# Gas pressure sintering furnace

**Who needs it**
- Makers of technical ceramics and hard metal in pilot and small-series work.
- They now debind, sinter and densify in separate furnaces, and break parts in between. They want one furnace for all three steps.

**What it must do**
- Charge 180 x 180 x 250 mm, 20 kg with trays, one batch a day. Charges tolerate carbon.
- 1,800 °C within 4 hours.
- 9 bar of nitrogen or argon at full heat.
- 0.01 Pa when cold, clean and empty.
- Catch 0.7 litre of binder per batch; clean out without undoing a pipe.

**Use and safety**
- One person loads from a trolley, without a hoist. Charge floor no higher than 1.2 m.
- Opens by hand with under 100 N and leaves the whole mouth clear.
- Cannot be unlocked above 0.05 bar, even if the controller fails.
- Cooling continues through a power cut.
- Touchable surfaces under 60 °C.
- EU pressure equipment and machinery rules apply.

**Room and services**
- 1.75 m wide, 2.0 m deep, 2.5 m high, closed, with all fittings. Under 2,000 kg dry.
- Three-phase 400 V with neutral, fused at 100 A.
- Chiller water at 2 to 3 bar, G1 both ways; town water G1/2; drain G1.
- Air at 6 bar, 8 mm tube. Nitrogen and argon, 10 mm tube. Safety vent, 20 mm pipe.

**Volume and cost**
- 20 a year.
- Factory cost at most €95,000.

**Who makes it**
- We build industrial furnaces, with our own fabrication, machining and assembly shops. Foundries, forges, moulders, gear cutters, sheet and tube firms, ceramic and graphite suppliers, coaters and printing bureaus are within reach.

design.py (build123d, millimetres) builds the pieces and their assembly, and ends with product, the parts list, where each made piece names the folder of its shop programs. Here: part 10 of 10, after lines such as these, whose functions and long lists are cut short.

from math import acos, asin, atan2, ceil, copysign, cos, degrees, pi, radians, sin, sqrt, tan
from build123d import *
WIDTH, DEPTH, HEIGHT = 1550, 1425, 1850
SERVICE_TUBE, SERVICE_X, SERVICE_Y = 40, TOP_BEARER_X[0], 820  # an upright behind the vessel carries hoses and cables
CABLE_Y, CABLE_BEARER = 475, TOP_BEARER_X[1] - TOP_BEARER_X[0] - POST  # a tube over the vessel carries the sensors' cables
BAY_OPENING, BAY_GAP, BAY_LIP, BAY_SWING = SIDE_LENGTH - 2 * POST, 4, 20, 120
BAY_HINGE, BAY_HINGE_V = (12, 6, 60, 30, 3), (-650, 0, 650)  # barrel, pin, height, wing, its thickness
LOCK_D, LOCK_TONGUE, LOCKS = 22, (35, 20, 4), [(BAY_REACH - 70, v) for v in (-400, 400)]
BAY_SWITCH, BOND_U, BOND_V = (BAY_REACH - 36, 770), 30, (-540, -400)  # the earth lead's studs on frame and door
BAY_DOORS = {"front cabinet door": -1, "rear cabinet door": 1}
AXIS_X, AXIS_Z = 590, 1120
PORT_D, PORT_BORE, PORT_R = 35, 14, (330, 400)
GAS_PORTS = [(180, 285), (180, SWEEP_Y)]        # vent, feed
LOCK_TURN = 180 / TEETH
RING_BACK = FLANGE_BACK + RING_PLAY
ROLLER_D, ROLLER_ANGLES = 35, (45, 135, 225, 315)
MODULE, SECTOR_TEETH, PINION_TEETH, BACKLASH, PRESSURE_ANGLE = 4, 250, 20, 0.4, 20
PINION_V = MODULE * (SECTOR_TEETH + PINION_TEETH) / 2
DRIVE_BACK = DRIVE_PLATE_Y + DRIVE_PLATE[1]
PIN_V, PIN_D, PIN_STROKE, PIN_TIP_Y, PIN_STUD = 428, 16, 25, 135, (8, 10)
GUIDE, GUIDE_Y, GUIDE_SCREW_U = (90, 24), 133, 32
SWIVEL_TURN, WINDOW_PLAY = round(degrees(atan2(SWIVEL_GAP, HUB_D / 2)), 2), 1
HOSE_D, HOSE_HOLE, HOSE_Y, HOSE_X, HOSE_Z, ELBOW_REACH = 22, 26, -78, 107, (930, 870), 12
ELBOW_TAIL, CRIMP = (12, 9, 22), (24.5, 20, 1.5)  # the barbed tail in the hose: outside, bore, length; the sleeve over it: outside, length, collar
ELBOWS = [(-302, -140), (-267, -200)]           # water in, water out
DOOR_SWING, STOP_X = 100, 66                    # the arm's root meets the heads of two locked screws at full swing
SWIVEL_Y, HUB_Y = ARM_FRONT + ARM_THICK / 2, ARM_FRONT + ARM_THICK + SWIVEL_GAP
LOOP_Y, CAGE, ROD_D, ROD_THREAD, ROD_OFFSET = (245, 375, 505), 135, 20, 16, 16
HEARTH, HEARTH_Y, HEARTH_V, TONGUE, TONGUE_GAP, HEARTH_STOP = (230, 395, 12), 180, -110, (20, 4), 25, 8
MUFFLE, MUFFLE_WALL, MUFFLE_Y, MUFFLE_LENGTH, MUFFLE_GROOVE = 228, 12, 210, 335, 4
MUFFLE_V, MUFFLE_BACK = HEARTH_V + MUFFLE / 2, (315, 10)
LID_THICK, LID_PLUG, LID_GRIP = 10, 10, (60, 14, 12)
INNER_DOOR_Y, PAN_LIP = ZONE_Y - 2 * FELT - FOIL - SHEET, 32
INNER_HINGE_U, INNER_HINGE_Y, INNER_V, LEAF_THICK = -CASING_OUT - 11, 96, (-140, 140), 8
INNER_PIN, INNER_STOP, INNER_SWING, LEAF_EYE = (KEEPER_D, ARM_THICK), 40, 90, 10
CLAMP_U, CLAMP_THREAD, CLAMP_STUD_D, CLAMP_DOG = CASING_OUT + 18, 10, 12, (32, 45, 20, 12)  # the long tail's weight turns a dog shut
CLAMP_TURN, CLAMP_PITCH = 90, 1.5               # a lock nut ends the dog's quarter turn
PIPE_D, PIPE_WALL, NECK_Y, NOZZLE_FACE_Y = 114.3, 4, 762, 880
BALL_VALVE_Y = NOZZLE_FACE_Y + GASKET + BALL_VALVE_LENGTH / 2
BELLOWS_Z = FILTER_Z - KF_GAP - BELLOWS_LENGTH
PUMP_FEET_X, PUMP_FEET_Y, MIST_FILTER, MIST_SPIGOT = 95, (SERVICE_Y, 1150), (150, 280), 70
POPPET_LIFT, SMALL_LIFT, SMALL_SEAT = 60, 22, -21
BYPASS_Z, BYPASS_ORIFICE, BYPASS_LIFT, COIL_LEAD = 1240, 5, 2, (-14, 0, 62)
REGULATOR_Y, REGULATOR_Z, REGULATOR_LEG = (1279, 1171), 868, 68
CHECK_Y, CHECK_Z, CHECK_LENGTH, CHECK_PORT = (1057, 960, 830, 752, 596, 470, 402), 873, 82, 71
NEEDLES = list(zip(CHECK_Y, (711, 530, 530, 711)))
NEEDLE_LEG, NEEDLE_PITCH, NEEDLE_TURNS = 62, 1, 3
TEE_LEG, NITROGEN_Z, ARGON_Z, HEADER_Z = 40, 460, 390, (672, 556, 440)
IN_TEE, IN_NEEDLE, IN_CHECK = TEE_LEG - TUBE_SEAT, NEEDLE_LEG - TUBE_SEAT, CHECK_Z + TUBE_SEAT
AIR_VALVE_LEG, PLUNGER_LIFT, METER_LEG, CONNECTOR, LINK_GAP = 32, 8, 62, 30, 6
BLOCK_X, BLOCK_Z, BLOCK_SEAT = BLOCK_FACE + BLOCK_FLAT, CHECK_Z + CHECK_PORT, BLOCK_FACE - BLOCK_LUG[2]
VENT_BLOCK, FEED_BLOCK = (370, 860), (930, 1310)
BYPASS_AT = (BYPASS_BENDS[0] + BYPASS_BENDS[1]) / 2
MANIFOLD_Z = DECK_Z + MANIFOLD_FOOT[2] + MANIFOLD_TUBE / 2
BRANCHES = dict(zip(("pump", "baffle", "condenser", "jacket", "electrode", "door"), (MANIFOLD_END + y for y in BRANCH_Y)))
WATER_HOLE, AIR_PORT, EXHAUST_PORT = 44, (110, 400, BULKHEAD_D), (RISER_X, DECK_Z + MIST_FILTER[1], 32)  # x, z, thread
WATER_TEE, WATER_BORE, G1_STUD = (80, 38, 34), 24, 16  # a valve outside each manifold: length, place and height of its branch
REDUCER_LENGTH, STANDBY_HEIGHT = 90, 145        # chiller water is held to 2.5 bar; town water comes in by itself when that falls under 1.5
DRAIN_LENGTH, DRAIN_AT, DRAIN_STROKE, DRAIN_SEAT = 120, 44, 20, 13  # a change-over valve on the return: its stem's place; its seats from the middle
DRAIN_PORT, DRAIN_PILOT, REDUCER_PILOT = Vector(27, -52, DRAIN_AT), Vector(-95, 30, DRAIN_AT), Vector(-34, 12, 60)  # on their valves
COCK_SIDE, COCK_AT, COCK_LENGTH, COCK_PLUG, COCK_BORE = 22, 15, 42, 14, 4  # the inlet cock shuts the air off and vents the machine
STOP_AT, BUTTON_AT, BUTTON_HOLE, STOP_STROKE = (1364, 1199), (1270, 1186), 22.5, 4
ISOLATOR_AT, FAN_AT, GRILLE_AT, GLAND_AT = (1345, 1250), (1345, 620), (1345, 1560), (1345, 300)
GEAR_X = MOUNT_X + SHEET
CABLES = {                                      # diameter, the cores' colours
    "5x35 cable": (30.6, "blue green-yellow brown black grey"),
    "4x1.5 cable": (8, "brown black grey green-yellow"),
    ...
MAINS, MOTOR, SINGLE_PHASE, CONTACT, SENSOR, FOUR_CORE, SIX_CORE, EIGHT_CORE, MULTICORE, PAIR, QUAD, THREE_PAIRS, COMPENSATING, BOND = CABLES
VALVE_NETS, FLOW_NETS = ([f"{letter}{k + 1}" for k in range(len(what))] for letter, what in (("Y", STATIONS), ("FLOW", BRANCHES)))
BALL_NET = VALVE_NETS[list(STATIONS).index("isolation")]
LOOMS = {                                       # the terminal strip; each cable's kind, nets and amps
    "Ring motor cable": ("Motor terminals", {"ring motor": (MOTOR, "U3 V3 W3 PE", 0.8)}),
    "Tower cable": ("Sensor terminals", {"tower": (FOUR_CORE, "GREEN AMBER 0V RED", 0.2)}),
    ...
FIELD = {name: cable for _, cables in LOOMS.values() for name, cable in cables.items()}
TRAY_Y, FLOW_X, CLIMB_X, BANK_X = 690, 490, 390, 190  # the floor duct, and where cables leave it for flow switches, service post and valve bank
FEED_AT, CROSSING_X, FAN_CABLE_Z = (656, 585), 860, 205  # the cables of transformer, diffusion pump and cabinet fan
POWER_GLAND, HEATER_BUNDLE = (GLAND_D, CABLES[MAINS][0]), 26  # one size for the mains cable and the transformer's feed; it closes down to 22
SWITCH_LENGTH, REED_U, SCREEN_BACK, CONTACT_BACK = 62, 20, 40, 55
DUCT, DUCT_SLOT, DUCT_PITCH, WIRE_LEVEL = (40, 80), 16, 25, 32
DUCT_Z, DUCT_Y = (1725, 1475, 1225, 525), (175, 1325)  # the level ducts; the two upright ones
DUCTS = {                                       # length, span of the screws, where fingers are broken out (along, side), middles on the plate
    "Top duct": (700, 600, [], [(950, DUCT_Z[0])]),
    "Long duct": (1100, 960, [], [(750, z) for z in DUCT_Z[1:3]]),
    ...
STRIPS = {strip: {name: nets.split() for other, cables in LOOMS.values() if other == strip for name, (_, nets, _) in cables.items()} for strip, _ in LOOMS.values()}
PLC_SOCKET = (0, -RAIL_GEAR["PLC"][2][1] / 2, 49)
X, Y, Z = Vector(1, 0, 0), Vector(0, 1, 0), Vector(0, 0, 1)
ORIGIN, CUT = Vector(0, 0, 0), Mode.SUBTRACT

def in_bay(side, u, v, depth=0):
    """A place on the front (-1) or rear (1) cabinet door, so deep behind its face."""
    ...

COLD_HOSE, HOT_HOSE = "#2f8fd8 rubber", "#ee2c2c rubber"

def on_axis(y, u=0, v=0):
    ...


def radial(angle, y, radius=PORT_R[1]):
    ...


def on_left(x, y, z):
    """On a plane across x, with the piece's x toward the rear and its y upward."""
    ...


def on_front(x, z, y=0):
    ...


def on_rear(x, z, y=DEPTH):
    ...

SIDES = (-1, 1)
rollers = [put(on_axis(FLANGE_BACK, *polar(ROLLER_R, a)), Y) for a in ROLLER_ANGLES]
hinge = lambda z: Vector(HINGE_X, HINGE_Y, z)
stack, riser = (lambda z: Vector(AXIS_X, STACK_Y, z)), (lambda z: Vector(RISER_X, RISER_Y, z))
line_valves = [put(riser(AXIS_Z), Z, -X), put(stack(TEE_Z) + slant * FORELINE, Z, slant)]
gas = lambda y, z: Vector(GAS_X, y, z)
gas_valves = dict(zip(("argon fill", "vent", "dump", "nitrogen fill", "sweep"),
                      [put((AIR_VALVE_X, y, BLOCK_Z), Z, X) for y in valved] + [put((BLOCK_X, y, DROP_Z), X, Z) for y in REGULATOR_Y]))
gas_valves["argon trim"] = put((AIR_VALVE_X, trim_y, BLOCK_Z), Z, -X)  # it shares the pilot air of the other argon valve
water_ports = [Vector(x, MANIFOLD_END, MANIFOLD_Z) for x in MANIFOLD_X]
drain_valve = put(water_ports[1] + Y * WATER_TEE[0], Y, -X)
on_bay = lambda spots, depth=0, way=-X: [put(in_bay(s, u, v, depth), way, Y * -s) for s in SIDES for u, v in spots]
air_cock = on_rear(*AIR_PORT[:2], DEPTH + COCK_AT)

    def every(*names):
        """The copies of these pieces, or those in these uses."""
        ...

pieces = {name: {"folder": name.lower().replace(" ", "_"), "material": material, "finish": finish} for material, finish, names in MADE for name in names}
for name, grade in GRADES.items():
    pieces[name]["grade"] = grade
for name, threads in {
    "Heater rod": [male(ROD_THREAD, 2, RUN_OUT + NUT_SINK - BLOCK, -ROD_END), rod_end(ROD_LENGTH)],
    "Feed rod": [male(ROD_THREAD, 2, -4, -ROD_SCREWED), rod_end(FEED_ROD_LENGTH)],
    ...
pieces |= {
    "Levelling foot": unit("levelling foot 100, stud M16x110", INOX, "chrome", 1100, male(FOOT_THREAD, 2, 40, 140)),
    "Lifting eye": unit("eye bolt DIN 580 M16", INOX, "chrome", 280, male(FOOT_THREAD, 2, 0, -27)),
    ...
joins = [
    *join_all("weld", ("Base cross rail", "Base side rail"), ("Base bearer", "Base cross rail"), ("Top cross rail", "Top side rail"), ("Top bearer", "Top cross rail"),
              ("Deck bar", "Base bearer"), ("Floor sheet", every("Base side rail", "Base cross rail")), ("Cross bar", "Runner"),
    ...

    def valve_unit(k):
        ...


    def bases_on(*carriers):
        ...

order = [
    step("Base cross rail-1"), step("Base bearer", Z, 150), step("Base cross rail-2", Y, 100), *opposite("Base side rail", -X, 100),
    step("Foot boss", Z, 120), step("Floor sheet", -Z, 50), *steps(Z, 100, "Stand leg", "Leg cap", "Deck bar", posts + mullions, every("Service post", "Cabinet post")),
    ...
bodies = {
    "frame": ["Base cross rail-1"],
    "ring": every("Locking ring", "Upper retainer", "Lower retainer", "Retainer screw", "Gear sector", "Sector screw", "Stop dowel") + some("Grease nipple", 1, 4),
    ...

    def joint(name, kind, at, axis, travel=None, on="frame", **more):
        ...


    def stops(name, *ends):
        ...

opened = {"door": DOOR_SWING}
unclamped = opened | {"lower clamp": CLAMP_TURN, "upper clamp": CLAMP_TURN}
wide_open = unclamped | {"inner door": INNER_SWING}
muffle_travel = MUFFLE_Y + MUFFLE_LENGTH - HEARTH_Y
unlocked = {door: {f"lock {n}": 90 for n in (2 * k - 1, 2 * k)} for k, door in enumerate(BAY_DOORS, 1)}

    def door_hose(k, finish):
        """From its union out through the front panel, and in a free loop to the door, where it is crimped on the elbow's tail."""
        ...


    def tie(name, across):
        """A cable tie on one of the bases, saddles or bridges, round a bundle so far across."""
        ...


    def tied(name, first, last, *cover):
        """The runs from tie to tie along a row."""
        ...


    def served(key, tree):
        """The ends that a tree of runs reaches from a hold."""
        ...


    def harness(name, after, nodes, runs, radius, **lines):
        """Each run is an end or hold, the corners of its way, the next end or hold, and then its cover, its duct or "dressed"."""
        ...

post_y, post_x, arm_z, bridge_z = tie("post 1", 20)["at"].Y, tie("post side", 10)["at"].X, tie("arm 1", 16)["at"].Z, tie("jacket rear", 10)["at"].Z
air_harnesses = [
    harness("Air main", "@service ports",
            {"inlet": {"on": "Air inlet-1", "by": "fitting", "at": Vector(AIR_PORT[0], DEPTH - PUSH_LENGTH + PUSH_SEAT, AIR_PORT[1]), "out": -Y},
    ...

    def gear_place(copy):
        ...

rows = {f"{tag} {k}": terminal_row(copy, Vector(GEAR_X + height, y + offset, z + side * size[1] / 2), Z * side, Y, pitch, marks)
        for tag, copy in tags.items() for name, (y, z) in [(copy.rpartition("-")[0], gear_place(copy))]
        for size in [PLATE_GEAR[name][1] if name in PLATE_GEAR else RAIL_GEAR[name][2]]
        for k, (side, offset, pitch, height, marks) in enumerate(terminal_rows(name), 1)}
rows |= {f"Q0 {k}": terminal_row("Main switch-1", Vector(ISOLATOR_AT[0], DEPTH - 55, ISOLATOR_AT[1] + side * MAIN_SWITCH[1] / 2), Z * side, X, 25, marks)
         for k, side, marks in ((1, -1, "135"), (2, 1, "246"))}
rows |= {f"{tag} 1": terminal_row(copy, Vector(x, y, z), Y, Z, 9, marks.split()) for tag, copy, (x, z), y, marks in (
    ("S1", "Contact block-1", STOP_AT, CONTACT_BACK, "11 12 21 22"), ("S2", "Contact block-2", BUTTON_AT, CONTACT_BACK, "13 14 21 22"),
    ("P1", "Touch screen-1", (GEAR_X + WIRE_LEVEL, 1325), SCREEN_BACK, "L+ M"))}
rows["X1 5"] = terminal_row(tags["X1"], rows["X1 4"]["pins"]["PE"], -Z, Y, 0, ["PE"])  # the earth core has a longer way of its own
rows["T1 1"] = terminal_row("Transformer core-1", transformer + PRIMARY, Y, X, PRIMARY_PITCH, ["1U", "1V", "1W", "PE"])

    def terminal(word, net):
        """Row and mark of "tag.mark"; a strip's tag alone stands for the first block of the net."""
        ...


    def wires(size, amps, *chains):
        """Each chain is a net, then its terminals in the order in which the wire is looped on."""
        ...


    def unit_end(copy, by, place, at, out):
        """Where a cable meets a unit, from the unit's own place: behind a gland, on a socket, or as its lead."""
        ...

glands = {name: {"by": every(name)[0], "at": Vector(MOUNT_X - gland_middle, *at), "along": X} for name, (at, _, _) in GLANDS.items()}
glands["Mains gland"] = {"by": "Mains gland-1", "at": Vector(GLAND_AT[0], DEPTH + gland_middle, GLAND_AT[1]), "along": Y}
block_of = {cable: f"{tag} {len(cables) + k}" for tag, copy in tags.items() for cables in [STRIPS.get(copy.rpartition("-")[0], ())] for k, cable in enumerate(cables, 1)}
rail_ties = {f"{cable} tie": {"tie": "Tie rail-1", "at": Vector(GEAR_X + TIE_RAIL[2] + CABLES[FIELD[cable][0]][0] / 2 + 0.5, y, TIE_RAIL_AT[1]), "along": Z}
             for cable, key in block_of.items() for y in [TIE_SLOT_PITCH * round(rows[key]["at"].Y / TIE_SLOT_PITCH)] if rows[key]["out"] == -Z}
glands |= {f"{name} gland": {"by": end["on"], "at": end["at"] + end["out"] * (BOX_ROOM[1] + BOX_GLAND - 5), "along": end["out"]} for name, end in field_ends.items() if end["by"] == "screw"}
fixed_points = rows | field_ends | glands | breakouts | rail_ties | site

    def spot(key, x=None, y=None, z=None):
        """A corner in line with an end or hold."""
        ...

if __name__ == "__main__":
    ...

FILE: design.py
    def wired(name, runs, radius, across, after="@roof", **lines):
        """A harness over the ends and holds that its runs name; across gives the bundle in a tie."""
        keys = [word for run in runs for word in [w for w in run if isinstance(w, str)][:2]]
        return harness(name, after, {key: fixed_points.get(key) or tie(key, across(key)) for key in keys}, runs, radius, **lines)

    def phases(name, nets, start, end, runs, amps, earths=()):
        """Three cores of 35 mm2 from one row of terminals to another."""
        cores = [[f"{nets}{k}", f"{start}.{a}", f"{end}.{b}", f"35 mm2 {colour}", amps]
                 for k, (colour, a, b) in enumerate(zip(("brown", "black", "grey"), rows[start]["pins"], rows[end]["pins"]), 1)]
        return wired(name, runs, 50, lambda key: HEATER_BUNDLE if earths else 21, wires=cores + list(earths))

    def field_loom(name, radius, *tree, **when):
        """Cables from their terminal strip to the first hold, and on along a tree of runs to what they serve."""
        cables, first = LOOMS[name][1], tree[0][0]
        ways = [[block_of[cable], *rail_ties.keys() & {f"{cable} tie"}, first] for cable in cables if first not in rows]
        boxes = {cable: f"{cable} gland" for cable in cables if f"{cable} gland" in glands}
        under = lambda key: [spot(first, x=rail_ties[key]["at"].X + 5)] if key in rail_ties and abs(rail_ties[key]["at"].Y - spot(first)[1]) < 20 else []
        runs = [(a, *under(a), b) for way in ways for a, b in zip(way, way[1:])]
        runs += [[boxes.get(word, word) if isinstance(word, str) else word for word in run] for run in tree] + list(boxes.items())
        return wired(name, runs, radius, lambda key: 1.2 * sqrt(sum(CABLES[FIELD[end][0]][0] ** 2 for end in served(key, tree))), **when,
                     wires=[[nets, f"{block_of[cable]}.{nets}", f"{cable}.1", kind, amps] for cable, (kind, nets, amps) in cables.items() if kind == BOND],
                     cables=[{"kind": kind, "d": CABLES[kind][0], "from": block_of[cable], "to": cable,
                              "cores": [[net, net, str(pin), colour, amps] for pin, (net, colour) in enumerate(zip(nets.split(), CABLES[kind][1].split()), 1)]}
                             for cable, (kind, nets, amps) in cables.items() if kind != BOND])

    mains_cores = list(zip(rows["X1 4"]["pins"], CABLES[MAINS][1].split(), (8, 0, 75, 75, 75)))
    power_harnesses = [
        wired("Mains cable", [("site", "Mains gland"), ("Mains gland", "jacket"), ("jacket", spot("X1 4", z=270), "X1 4", "sleeve"),
                              ("jacket", spot("X1 5", x=GLAND_AT[0], z=270), spot("X1 5", z=270), "X1 5")], 50, None,
              cables=[{"kind": MAINS, "d": CABLES[MAINS][0], "from": "site", "to": "jacket", "cores": [[net, str(k), str(k), *core] for k, (net, *core) in enumerate(mains_cores, 1)]}],
              wires=[[net, f"jacket.{k}", f"X1 {5 if net == 'PE' else 4}.{net}", f"35 mm2 {colour}", amps] for k, (net, colour, amps) in enumerate(mains_cores, 1)]),
        wired("Main earth", [("X1 2", "main earth"), ("main earth", "XE 3")], 25, lambda key: 10, wires=wires("35 mm2 green-yellow", 0, "PE X1.PE2 XE.5")),
        wired("Controller earth", [(key, spot(key, z=spot("controller earth")[2]), "controller earth") for key in ("XE 4", "A1 3")], 25, lambda key: 7.3,
              wires=wires("16 mm2 green-yellow", 0, "PE XE.6 A1.PE")),
        wired("Switch panel earth", [("XE 5", spot("XE 5", z=720), (1250, 1290, 780), spot("switch panel", x=1250, y=1405), "switch panel")], 30, None,
              wires=[["PE", "XE 5.7", "switch panel.1", "16 mm2 green-yellow", 0]]),
        phases("Switch feed", "L", "X1 3", "Q0 1", [("X1 3", "mains 1"), *tied("mains", 1, 3), ("mains 3", spot("mains 3", z=1080), spot("Q0 1", z=1080), "Q0 1")], 75),
        phases("Breaker feed", "0L", "Q0 2", "Q1 1", [("Q0 2", spot("Q0 2", z=1410), (1290, 1250, 1410), (1290, 1250, 1200), spot("Q1 1", z=1130), "Q1 1", "ties")], 75),
        phases("Contactor feed", "1L", "Q1 2", "K1 1", [("Q1 2", spot("Q1 2", z=760), spot("mains 4", z=760), "mains 4", "ties"), *tied("mains", 4, 5),
                                                        ("mains 5", spot("mains 5", z=1140), spot("K1 1", z=1140), "K1 1", "ties")], 75),
        phases("Controller feed", "7L", "K1 2", "A1 1", [("K1 2", spot("K1 2", z=625), spot("A1 1", z=625), "A1 1", "ties")], 65),
        phases("Transformer feed", "8L", "A1 2", "T1 1",
               [("A1 2", spot("A1 2", z=FEED_AT[1]), "heater gland"), ("XE 1", spot("XE 1", z=575), spot("heater gland", x=GEAR_X + 50, y=760), spot("heater gland", x=GEAR_X + 50), "heater gland"),
                ("heater gland", "leg", "braid"), ("heater gland", "frame"), ("leg", spot("T1 1", y=FEED_AT[0]), "T1 1", "ties"), ("leg", (820, 665, 680), "vessel")], 65,
               [["PE", f"XE 1.{k}", end, "16 mm2 green-yellow", 0] for k, end in enumerate(("frame.1", "vessel.1", "T1 1.PE"), 1)]),
        *(wired(f"{door.capitalize()} earth", [(f"{door} frame", in_bay(s, BOND_U + 45, sum(BOND_V) / 2, BAY_LIP), f"{door} leaf")], 15, None, f"@cabinet door {k}",
                wires=[["PE", f"{door} frame.1", f"{door} leaf.1", BOND, 0]]) for k, (door, s) in enumerate(BAY_DOORS.items(), 1)),
    ]
    top_z, tray_z, deck_z = spot("top 1")[2], spot("tray left")[2], spot("deck")[2]
    field_harnesses = [
        field_loom("Ring motor cable", 30, ("Motor gland", spot("ring motor", x=900), "ring motor")),
        field_loom("Tower cable", 30, (f"X4 {len(STRIPS['Sensor terminals']) + 1}", (1270, 360, 1700), spot("tower", z=1740), "tower")),
        field_loom("Vessel loom", 32,
                   ("sensor gland", "top 1", "spiral"), *tied("top", 1, 5, "spiral"), ("top 2", (830, 510, 1730), "pressure"), ("top 5", (400, 500, 1740), "pressure switch"),
                   *(("top 3", spot(key, x=700, z=1720), spot(key, x=700), key) for key in ("thermocouple 1", "thermocouple 2")),
                   ("top 3", (690, 490, top_z - 15), spot("right sensors", x=660, y=480), "right sensors", "ties"),
                   *(("right sensors", key) for key in ("ring locked", "pin in", "door lead")), ("door lead", "door"),
                   ("top 4", (560, 470, top_z - 20), spot("left sensors", y=470), "left sensors", "ties"), ("left sensors", "ring open"), ("left sensors", "pin out"),
                   ("top 5", spot("flank 1", y=CABLE_Y + 15, z=top_z - 10), "flank 1"), *tied("flank", 1, 3),
                   ("flank 3", spot("flank 3", y=post_y), spot("flank 3", y=post_y, z=1750), "post top 1"), *tied("post top", 1, 2),
                   ("post top 2", spot("post top 2", z=spot("arm top 1")[2]), "arm top 1"), ("arm top 1", spot("ball valve", x=SERVICE_X, z=spot("arm top 1")[2]), "ball valve"),
                   *tied("arm top", 1, 2), ("arm top 2", (SERVICE_X + 60, 1110, 1430), "switch box"), ("switch box", spot("bypass valve", z=spot("switch box")[2]), "bypass valve")),
        field_loom("Cabinet switch loom", 25, ("bay flank", (1205, 720, 1786), "brace 1"), *tied("brace", 1, 2), *(("brace 2", door) for door in BAY_DOORS), after="@front"),
        field_loom("Floor loom", 36,
                   ("floor gland", "tray right", "Floor duct-1"), ("tray right", "tray left", "Floor duct-1"), ("tray left", "tray end", "Floor duct-1"),
                   ("tray end", (BANK_X, TRAY_Y, tray_z), (BANK_X, TRAY_Y + 75, tray_z), spot("air switch", x=BANK_X - 5, z=330), "air switch"),
                   ("tray end", (BANK_X, TRAY_Y, tray_z), spot("valve bank", x=BANK_X, z=tray_z), spot("valve bank", x=BANK_X), "valve bank"),
                   ("tray left", (CLIMB_X, TRAY_Y, tray_z), spot("riser 1", z=tray_z), "riser 1", "ties"), *tied("riser", 1, 6),
                   ("riser 3", spot("riser 3", y=890, z=630), "foreline gauge"),
                   ("riser 4", spot("flow controller", y=1000), "flow controller"), ("riser 6", spot("riser 6", z=AXIS_Z), "gauge"),
                   ("tray right", (FLOW_X, TRAY_Y, tray_z), "deck", "ties"), ("deck", "flow 1", "ties"), *tied("flow", 1, 5),
                   *((f"flow {k}" if k else "deck", spot(f"{branch} flow", z=MANIFOLD_Z + 10), f"{branch} flow") for k, branch in enumerate(reversed(BRANCHES))),
                   after=bases_on("Water manifold-2")[-1]),
        field_loom("Pump loom", 30,
                   ("load gland", spot("vane pump", x=940), "vane pump"), ("load gland", spot("base 1", y=860, z=190), "base 1", "ties"),
                   ("base 1", "base 2"), ("base 2", spot("base 2", y=PUMP_FEET_Y[1], z=deck_z), "base 3"),
                   ("base 3", spot("room fan", z=195), "room fan"), ("base 3", spot("base 3", x=935, y=1390, z=200), "service panel"),
                   ("base 3", spot("crossing 1", x=spot("base 3")[0]), "crossing 1"), *tied("crossing", 1, 2),
                   ("crossing 2", spot("crossing 2", x=660), spot("diffusion pump", z=240), "diffusion pump")),
        field_loom("Fan loom", 30, *tied("fan", 1, 3), ("fan 3", spot("cabinet fan", z=330), "cabinet fan")),
    ]

    # The panel's own wiring. Behind the safety relay's contact 13-14 lie the outputs for contactors and valves.
    switches = ["UNLOCKED", "LOCKED", "DOOR", "PIN_OUT", "PIN_IN", "BALL_OPEN", "BALL_SHUT"]
    inputs = [f"{chain} A2.I{k}" for k, chain in enumerate([*(f"{net} X4i" for net in switches), *(f"{net} X2i" for net in FLOW_NETS),
                                                            "START S2.14 A7.S34", "STOP S2.22", "SAFE A7.34", "LIMIT A6.24", "BAY1 X4", "BAY2 X4", "AIR X2"])]
    outputs = [f"{chain} A2.Q{k}" for k, chain in enumerate(["GREEN X4", "AMBER X4", "RED X4", "HEAT A6.11", "VANE K2.A1", "LOCK X4", "UNLOCK X4", "DIFFUSION K5.A1",
                                                             "DEWAX X4", "BALL X4", *(f"{net} X2" for net in VALVE_NETS if net != BALL_NET)])]
    first_flow, first_button, first_valve = len(switches), len(switches + FLOW_NETS), len(outputs) - len(VALVE_NETS) + 1
    # The blocks that an input cable fans out to.
    for tag, nets in (("X4", ["+24V", "0V", *switches]), ("X2", FLOW_NETS)):
        first = rows[f"{tag} 1"]
        blocks = {net: at for row in rows.values() if (row["on"], row["out"]) == (first["on"], first["out"]) for net, at in row["pins"].items() if net in nets}
        rows[f"{tag}i 1"] = first | {"at": sum(blocks.values(), ORIGIN) / len(blocks), "pins": blocks}
    panel_wires = [
        *wires("6 mm2 black", 10, "1L1 K1.T1 Q2.1 Q3.1 F1.1", "1L2 K1.T3 Q2.3 Q3.3 F2.1", "1L3 K1.T5 Q2.5 Q3.5 F3.1"),
        *wires("6 mm2 blue", 8, "N X1.N2 F1.N F2.N F3.N"),
        *wires("1.5 mm2 black", 1.9, "2L1 Q2.2 K2.1", "2L2 Q2.4 K2.3", "2L3 Q2.6 K2.5", "U2 K2.2 X3", "V2 K2.4 X3", "W2 K2.6 X3"),
        *wires("1.5 mm2 black", 0.8, "3L1 Q3.2 K4.1 K3.1", "3L2 Q3.4 K4.3 K3.3", "3L3 Q3.6 K4.5 K3.5", "U3 K4.6 K3.2 X5", "V3 K4.4 K3.4 X5", "W3 K4.2 K3.6 X5"),
        *wires("1.5 mm2 black", 6.5, "4L F1.2 K5.1", "U4 K5.2 X3"), *wires("1.5 mm2 blue", 6.5, "4N F1.N2 X3"),
        *wires("1.5 mm2 black", 0.7, "5L A1.L F2.2 X3", "6L F3.2 G1.L"), *wires("1.5 mm2 blue", 0.7, "5N A1.N F2.N2 X3", "6N F3.N2 G1.N"),
        *wires(BOND, 0, "PE XE.4 X3 X5 G1.PE"),
        *wires("0.75 mm2 red", 2, "+24V G1.P1 A5.L+ A4.L+ A3.L+ A2.L+ A2.1L", "+24V G1.P2 A7.13 A6.A1 A7.A1 A6.21 A7.33", "+24V G1.P3 S2.13 P1.L+ S2.21 X2"),
        *wires("0.75 mm2 white", 2, "0V G1.M1 A7.A2 A6.A2 A5.M A4.M A3.M A2.M", "0V G1.M2 K2.A2 K3.A2 K4.A2 K5.A2 K1.A2", "0V G1.M3 P1.M X2"),
        *wires("0.75 mm2 red", 2, "+24V_SAFE A7.14 A2.2L"),
        *wires("0.5 mm2 violet", 0.3, *outputs[:first_valve], "HEAT1 A6.14 A7.23", "HEAT2 A7.24 K1.A1",
               "LOCK1 X4 K4.21", "UNLOCK1 X4 K3.21", "LOCK2 K4.22 K3.A1", "UNLOCK2 K3.22 K4.A1", f"{BALL_NET} X4 X2"),
        *wires("0.5 mm2 violet", 0.02, *inputs[first_button:]),
        ["BYPASS", *(f"X4 {list(STRIPS['Sensor terminals']).index(cable) + 1}.BYPASS" for cable in ("pressure switch", "bypass valve")), "0.5 mm2 violet", 0.35],
    ]

    def multicore(kind, amps, *chains):
        """A cable whose cores all run between the same two rows."""
        cores = [(net, terminal(start, net), terminal(end, net)) for net, start, end in map(str.split, chains)]
        return {"kind": kind, "d": CABLES[kind][0], "from": cores[0][1][0], "to": cores[0][2][0],
                "cores": [[net, a, b, colour, amps] for (net, (_, a), (_, b)), colour in zip(cores, CABLES[kind][1].split())]}

    def screened(kind, net, *words):
        """A pair from terminals + and - to others."""
        return multicore(kind, 0.02, *(" ".join([net + pole, *(word + pole * ("." in word) for word in words)]) for pole in "+-"))

    panel_cables = [multicore(SIX_CORE, 0.02, *inputs[:5]), multicore(FOUR_CORE, 0.2, "+24V X4i A2.L+", inputs[5], "0V X4i A2.M", inputs[6]),
                    multicore(SIX_CORE, 0.02, *inputs[first_flow:first_button]), *(multicore(SIX_CORE, 0.3, *outputs[k:k + 5]) for k in range(first_valve, len(outputs), 5)),
                    multicore(FOUR_CORE, 0.02, *(f"S{mark} S1.{mark} A7.S{mark}" for mark in (11, 12, 21, 22))),
                    screened(COMPENSATING, "TC1", "X4", "A3.0"), screened(COMPENSATING, "TC2", "X4", "A6.TC"),
                    screened(PAIR, "BAR", "X4", "A4.0"), screened(PAIR, "VAC", "X2", "A4.1"), screened(PAIR, "GAS", "X2", "A4.2"), screened(PAIR, "FORE", "X2", "A4.3"),
                    screened(PAIR, "SWEEP", "A5.0", "X2"), screened(PAIR, "POWER", "A5.1", "A1.S"), {"kind": "Cat6", "d": 5.5, "from": "A2 net", "to": "P1 net", "amps": 0.1}]

    def panel_harness():
        """Each row's wires enter the nearest duct by a slot, and join the loom two or three slots on; where three ways meet, it branches."""
        wire_x, head = GEAR_X + WIRE_LEVEL, (DUCT_Y[0], DUCT_Z[1])
        used = {end for wire in panel_wires for end in wire[1:3]}
        used |= {f"{cable[end]}.{core[k]}" for cable in panel_cables for core in cable.get("cores", ()) for k, end in enumerate(("from", "to"), 1)}
        pins = {key: [at for mark, at in row["pins"].items() if f"{key}.{mark}" in used] for key, row in rows.items()}
        ends = {key: row | {"at": sum(pins[key], ORIGIN) / len(pins[key])} for key, row in rows.items() if pins[key]}
        ends["A2 net"] = unit_end("PLC-1", "RJ45", on_left(GEAR_X, *gear_place("PLC-1")), PLC_SOCKET, -Y)
        ends["P1 net"] = unit_end("Touch screen-1", "RJ45", Vector(wire_x, SCREEN_BACK, 1400), ORIGIN, Y)
        beside, outside = {}, {}
        for key, end in ends.items():
            at, out = end["at"], end["out"]
            y, z = ((DUCT_Y[0], DUCT_PITCH * int(at.Z / DUCT_PITCH)) if out.Y > 0.5 else
                    (DUCT_PITCH * round(at.Y / DUCT_PITCH), min(DUCT_Z, key=lambda z: abs(z - at.Z - out.Z * DUCT[1]))))
            slot, way = Vector(wire_x, y, z), [key]
            outside[key] = [slot, slot - out * (DUCT[0] - 5), at + out * DUCT_PITCH] if out.Y > 0.5 else [slot + Y * ((y - at.Y) / 4)]
            while (y, z) != head:
                y, z = (y, z + copysign(DUCT_PITCH, head[1] - z)) if y in DUCT_Y and z != head[1] else (y + (DUCT_PITCH if z == DUCT_Z[0] else -DUCT_PITCH), z)
                if way[1:] or y in DUCT_Y or (y % (2 * DUCT_PITCH) and abs(y - slot.Y) > DUCT_PITCH):
                    way.append((y, z))
            for a, b in [*zip(way, way[1:]), *zip(way[1:], way)]:
                beside.setdefault(a, {})[b] = True
        forks = {point: "duct {:.0f} {:.0f}".format(*point) for point, others in beside.items() if len(others) > 2}
        runs, ways = [], [[first, other] for first in list(forks)[:1] for other in beside[first]]
        for way in ways:
            while len(beside[way[-1]]) == 2:
                way.append(next(other for other in beside[way[-1]] if other != way[-2]))
            ways += [[way[-1], other] for other in beside[way[-1]] if other != way[-2]]
            line = [Vector(wire_x, *point) for point in way if point not in ends] + outside.get(way[-1], [])
            corners = [b for a, b, c in zip(line, line[1:], line[2:]) if (b - a).get_angle(c - b) > 1] + line[-1:] * (way[-1] in ends)
            y, z = way[(len(way) - 1) // 2]
            duct = next(copy for name, (*_, middles) in DUCTS.items() for copy, middle in zip(every(name), middles) if (middle[0] == y if y in DUCT_Y else middle[1] == z))
            runs.append((forks[way[0]], *corners, *((way[-1], "dressed") if way[-1] in ends else (forks[way[-1]], duct))))
        holds = {name: {"at": Vector(wire_x, y, z), "along": Z if y in DUCT_Y else Y} for (y, z), name in forks.items()}
        return harness("Panel loom", "@front", ends | holds, runs, 18, wires=panel_wires, cables=panel_cables)

    def flow(medium, bar, bore, inlet, outlet, valves=None):
        return {"of": medium, "bar": bar, "bore": bore, "in": list(inlet), "out": list(outlet), **({"open": valves, "shut": dict.fromkeys(valves, 0)} if valves else {})}

    gas_ports = [radial(*port, PORT_R[1] + 10).position for port in GAS_PORTS]
    in_vent_block = Vector(BLOCK_X, VENT_BLOCK[0] + 45, BLOCK_Z)
    air_port = Vector(AIR_PORT[0], DEPTH + COCK_LENGTH, AIR_PORT[1])
    drain_port = (drain_valve * Pos(DRAIN_PORT)).position

    product = {
        "name": "Gas pressure sintering furnace",
        "yearly": 20,
        "pieces": pieces,
        "bodies": bodies,
        "joins": joins,
        "joints": [
            joint("safety pin", "slide", on_axis(GUIDE_Y, 0, PIN_V), -Y, PIN_STROKE, after={"ring": LOCK_TURN}),
            joint("ring", "hinge", on_axis(RING_BACK), -Y, LOCK_TURN),
            joint("pinion", "hinge", on_axis(DRIVE_BACK, 0, PINION_V), -Y),
            *(joint(f"roller {k}", "hinge", place.position, -Y) for k, place in enumerate(rollers, 1)),
            joint("door", "hinge", hinge(AXIS_Z), -Z, DOOR_SWING, moves="door arm", holds_by="hand"),
            joint("door swivel", "hinge", on_axis(SWIVEL_Y), Z, on="door arm", moves="door", range=[-SWIVEL_TURN, SWIVEL_TURN], after=opened, holds_by="hand"),
            *(joint(name, "screw", on_axis(INNER_DOOR_Y, CLAMP_U, v), -Y, CLAMP_TURN, pitch=CLAMP_PITCH, after=opened, holds_by=[bodies[name][0], "Inner door pan-1"])
              for name, v in zip(("lower clamp", "upper clamp"), INNER_V)),
            joint("inner door", "hinge", on_axis(INNER_HINGE_Y, INNER_HINGE_U), -Z, INNER_SWING, after=unclamped, lifts_off=True, holds_by="hand"),
            joint("muffle", "slide", on_axis(MUFFLE_Y, 0, HEARTH_V), -Y, muffle_travel, after=wide_open, comes_out=True, lifts_off=True),
            joint("muffle lid", "slide", on_axis(MUFFLE_Y, 0, MUFFLE_V), -Y, 4 * LID_PLUG, on="muffle", after=wide_open, comes_out=True),
            joint("isolation", "hinge", on_axis(BALL_VALVE_Y), Z, 90),
            joint("high vacuum", "slide", stack(AXIS_Z), Z, POPPET_LIFT),
            *(joint(name, "slide", place.position, Z, SMALL_LIFT) for name, place in zip(("roughing", "backing"), line_valves)),
            joint("bypass", "slide", BYPASS_AT, Z, BYPASS_LIFT),
            joint("drain", "slide", drain_valve.position + Y * DRAIN_AT, X, DRAIN_STROKE),
            *(joint(name, "slide", place.position, Plane(place).z_dir, PLUNGER_LIFT) for name, place in gas_valves.items()),
            *(joint(f"needle {k}", "screw", gas(y, z), -X, 360 * NEEDLE_TURNS, pitch=NEEDLE_PITCH) for k, (y, z) in enumerate(NEEDLES, 1)),
            joint("emergency stop", "slide", on_front(*STOP_AT).position, Y, STOP_STROKE, holds_by=["Stop button-1", "Stop collar-1"]),
            joint("main switch", "hinge", on_rear(*ISOLATOR_AT).position, Y, 90, holds_by=["Switch handle-1", "Switch plate-1"]),
            joint("air cock", "hinge", air_cock.position, -Z, 90, holds_by=["Air inlet lever-1", "Air inlet-1"]),
            *(joint(door, "hinge", in_bay(s, 0, 0, -BAY_HINGE[0] / 2), Z * s, BAY_SWING, after=unlocked[door], holds_by="hand") for door, s in BAY_DOORS.items()),
            *(joint(f"lock {k}", "hinge", place.position, X, 90, on=door, holds_by=[f"Cam lock tongue-{k}", f"Cam lock-{k}"])
              for k, (place, door) in enumerate(zip(on_bay(LOCKS), sorted(2 * list(BAY_DOORS))), 1)),
        ],
        "stops": [
            *stops("ring", (0, "Stop dowel-1", "Pin guide-1"), (LOCK_TURN, "Stop dowel-2", "Pin guide-1")),
            *stops("door", (0, "Door flange-1", "Vessel flange-1"), (DOOR_SWING, "Arm root-1", every("door stop screws")[0])),
            *stops("door swivel", *((s * SWIVEL_TURN, "Door hub-1", "Arm plate-1") for s in SIDES)),
            *stops("inner door", (0, "End felt-2", "Outer right felt-1"), (INNER_SWING, "Inner hinge leaf-1", "Inner hinge pin-3")),
            *(stop for k, name in enumerate(("lower clamp", "upper clamp"), 1) for stop in stops(name, (CLAMP_TURN, f"Clamp dog-{k}", f"Clamp nut-{k}"))),
            *stops("muffle", (0, "Muffle deck-1", "Hearth-1")),
            *stops("muffle lid", (0, "Muffle lid-1", "Muffle side-1")),
            *(stop for name, travel, moving, fixed in (
                ("safety pin", PIN_STROKE, "Pin cylinder rod-1", "Pin cylinder-1"), ("high vacuum", POPPET_LIFT, "High vacuum poppet-1", "High vacuum valve-1"),
                ("roughing", SMALL_LIFT, "Line poppet-1", "Line valve-1"), ("backing", SMALL_LIFT, "Line poppet-2", "Line valve-2"),
                ("bypass", BYPASS_LIFT, "Bypass plunger-1", "Bypass valve-1"), ("drain", DRAIN_STROKE, "Drain poppet-1", "Drain valve-1"),
                *((name, PLUNGER_LIFT, *reversed(valve_unit(k))) for k, name in enumerate(gas_valves, 1)),
                ("emergency stop", STOP_STROKE, "Stop button-1", "Stop collar-1")) for stop in stops(name, (0, moving, fixed), (travel, moving, fixed))),
        ],
        "slings": [[rope, "frame", door] for rope, door in zip(every("Check rope"), BAY_DOORS)],
        "couples": [
            {"follows": "pinion", "drive": "ring", "ratio": -SECTOR_TEETH / PINION_TEETH, "between": ["Pinion-1", "Gear sector-1"]},
            *({"follows": f"roller {k}", "drive": "ring", "friction": True, "between": [f"Ring roller-{k}", "Upper retainer-1" if angle < 180 else "Lower retainer-1"]}
              for k, angle in enumerate(ROLLER_ANGLES, 1)),
        ],
        # Air drives are rated at 5 bar, their peak at 6, less their springs. The ring's teeth can pinch, so it turns only while its key on the screen is held.
        "drives": [
            {"joint": "ring", "by": ["Ring motor-1", "Worm wheel-1"], "rated": 780, "peak": 1200, "speed": 8.4, "brake": False},
            {"joint": "safety pin", "by": ["Pin cylinder-1", "Pin cylinder rod-1"], "rated": 340, "peak": 410, "speed": 100, "brake": False},
            {"joint": "isolation", "by": ["Isolation valve-1", "Isolation ball-1"], "rated": 130, "peak": 160, "speed": 45, "brake": False},
            {"joint": "high vacuum", "by": ["High vacuum valve-1", "High vacuum poppet-1"], "rated": 1000, "peak": 1280, "speed": 60, "brake": False},
            {"joint": "roughing", "by": ["Line valve-1", "Line poppet-1"], "rated": 350, "peak": 460, "speed": 50, "brake": False},
            {"joint": "backing", "by": ["Line valve-2", "Line poppet-2"], "rated": 350, "peak": 460, "speed": 50, "brake": False},
            {"joint": "bypass", "by": ["Bypass valve-1", "Bypass plunger-1"], "rated": 8, "peak": 12, "speed": 100, "brake": False},
            {"joint": "drain", "by": ["Drain valve-1", "Drain poppet-1"], "rated": 190, "peak": 290, "speed": 20, "brake": False},  # water at 2.5 and 3 bar, less its spring
            *({"joint": name, "by": valve_unit(k), "rated": 250, "peak": 350, "speed": 80, "brake": False} for k, name in enumerate(gas_valves, 1)),
        ],
        "tolerances": {"together": [["Locking ring", "Upper retainer"], ["Locking ring", "Lower retainer"]]},  # the dowels' holes are reamed with the retainers bolted on
        "tools": [{"on": "Muffle deck-1", "at": list(on_axis(LOOP_Y[1], 0, HEARTH_V + MUFFLE_WALL)), "payload_kg": 25}],
        "carries": [{"on": ["Muffle deck-1"], "newtons": 250}],
        # Supplies and loads; each cable runs from its terminals, through a gland in the mounting plate, to what it serves.
        #   Mains 3 x 400 V + N + PE, 75 A: gland, terminals X1, main switch Q0, main breaker Q1; 5 x 35 mm2.
        #   Heater 45 kW: contactor K1, thyristor controller A1, transformer T1 (65 A, 3 x 35 mm2); then 41 V, 640 A on the bus bars.
        #   Vane pump 750 W, 1.9 A: breaker Q2, contactor K2; 4 x 1.5 mm2.
        #   Ring motor 250 W, 0.8 A: breaker Q3, interlocked reversing contactors K3 and K4; 4 x 1.5 mm2.
        #   Diffusion pump 230 V, 6.5 A: breaker F1, contactor K5. Both fans and A1's electronics 230 V, 0.5 A: breaker F2; 3 x 1.5 mm2.
        #   24 V, 5 A from the power supply G1 (breaker F3): PLC A2 with modules A3 to A5 on its side bus, limiter A6, safety relay A7, screen P1, sensors.
        #   PLC outputs: contactors, tower (4 x 0.34 mm2), bypass valve (2 x 0.34 mm2), valve bank (12 x 0.34 mm2: pin, four vacuum and six gas valves, the two for argon on one pilot).
        #   PLC inputs, 0.34 mm2: door and ring switches (the door's interlock), pin reeds, ball valve's switch box, six flow switches,
        #   both cabinet door switches (an open door drops the contactors), twin button S2, pressure sensor, air switch, vacuum and foreline gauges, flow controller;
        #   thermocouple 1 by compensating cable. Thermocouple 2 goes to the limiter.
        #   The pressure switch acts without the PLC (8 x 0.34 mm2). It lies in the coil leads of K3 and K4, and in the leads of the solenoids
        #   of ball valve and bypass valve, so that over 0.03 bar the ring cannot turn and neither valve can open.
        #   The two contacts of the stop button S1 go to the safety relay, which drops the heater and motor contactors and all valves.
        #   The earth bar XE bonds frame, vessel, transformer, thyristor controller and switch panel (16 mm2), the cabinet doors and the service panel (2.5 mm2).
        "harnesses": [*air_harnesses, *power_harnesses, panel_harness(), *field_harnesses],
        "cables": [door_hose(0, COLD_HOSE), door_hose(1, HOT_HOSE)],  # water hoses of 12 mm bore that feed the door's jacket
        "order": order,
        "show": [
            {"move": opened, "seconds": 1},
            {"move": {"lower clamp": CLAMP_TURN, "upper clamp": CLAMP_TURN}, "seconds": 0.3}, {"move": {"inner door": INNER_SWING}, "seconds": 0.7},
            {"move": {"muffle": 300}, "seconds": 0.7}, {"move": {"muffle": 0}, "seconds": 0.7},
            {"move": {"inner door": 0}, "seconds": 0.5}, {"move": {"lower clamp": 0, "upper clamp": 0}, "seconds": 0.3},
            {"move": {"door": 0}, "seconds": 1}, {"move": {"ring": LOCK_TURN}, "seconds": 1}, {"move": {"safety pin": PIN_STROKE}, "seconds": 0.2},
            {"move": {"bypass": BYPASS_LIFT}, "seconds": 0.1}, {"move": {"bypass": 0, "isolation": 90, "roughing": SMALL_LIFT}, "seconds": 0.2}, {"move": {"roughing": 0}, "seconds": 0.1},
            {"move": {"backing": SMALL_LIFT, "high vacuum": POPPET_LIFT}, "seconds": 0.3},
            {"move": {"isolation": 0, "high vacuum": 0}, "seconds": 0.3}, {"move": {"needle 1": 720, "argon fill": PLUNGER_LIFT, "argon trim": PLUNGER_LIFT}, "seconds": 0.5},
            {"light": True, "seconds": 0.7},
        ],
        "spec": {
            "grams": 1600000,
            "volts": 400, "watts": 50000,
            "mates": [["Water reducer-1", "G1 port", list(water_ports[0] + Y * (WATER_TEE[0] + REDUCER_LENGTH)), list(Y)],
                      ["Drain valve-1", "G1 port", list(drain_valve.position + Y * DRAIN_LENGTH), list(Y)], ["Drain valve-1", "G1 port", list(drain_port), list(-Z)],
                      ["Standby water valve-1", "G1/2 port", list(water_ports[0] + (0, WATER_TEE[1], STANDBY_HEIGHT)), list(Z)],
                      ["Air inlet-1", "push-in 8", list(air_port), list(Y)], ["Pipe flange-1", "PN16 flange 100"], ["Pipe flange-2", "PN16 flange 100"],
                      ["Port nozzle-1", "G1/2 port"], ["Spool socket-1", "G1/4 port"], ["Pinion-1", "keyed shaft 25"], ["Control panel-1", "22 hole"]],
            "loads": [{"in": "Vessel shell-1", "bar": 10}],
            "hot": {copy: 2000 for copy in every("Heater rod", "Feed rod")},
            "flows": [
                flow("water", 3, 8, *(port - Y * 5 for port in water_ports)),
                flow("water", 3, 8, water_ports[1] - Y * 5, drain_port + Z * 5, {"drain": DRAIN_STROKE}),
                flow("water", 3, 8, *(on_axis(HOSE_Y, u - ELBOW_REACH - ELBOW_TAIL[2] + 3, v) for u, v in ELBOWS)),
                flow("nitrogen", 10, 4, gas(REGULATOR_Y[1], NITROGEN_Z - IN_TEE), gas_ports[1], {"nitrogen fill": PLUNGER_LIFT}),
                flow("argon", 10, 1, gas(CHECK_Y[0], ARGON_Z - IN_TEE), gas_ports[1], {"argon fill": PLUNGER_LIFT, "needle 1": 360 * NEEDLE_TURNS}),
                flow("argon", 10, 1, gas(CHECK_Y[0], ARGON_Z - IN_TEE), gas_ports[1], {"argon trim": PLUNGER_LIFT, "needle 2": 360 * NEEDLE_TURNS}),
                flow("nitrogen", 10, 4, gas_ports[0], in_vent_block),
                flow("nitrogen", 10, 4, in_vent_block, gas(CHECK_Y[6] - IN_TEE, HEADER_Z[2]), {"dump": PLUNGER_LIFT}),
                *(flow("air", -1, bore, on_axis(NECK_Y + 30), riser(BELLOWS_Z - 20), valves) for bore, valves in (
                    (BYPASS_LIFT, {"bypass": BYPASS_LIFT}), (30, {"isolation": 90, "roughing": SMALL_LIFT}), (30, {"isolation": 90, "high vacuum": POPPET_LIFT, "backing": SMALL_LIFT}))),
            ],
        },
    }
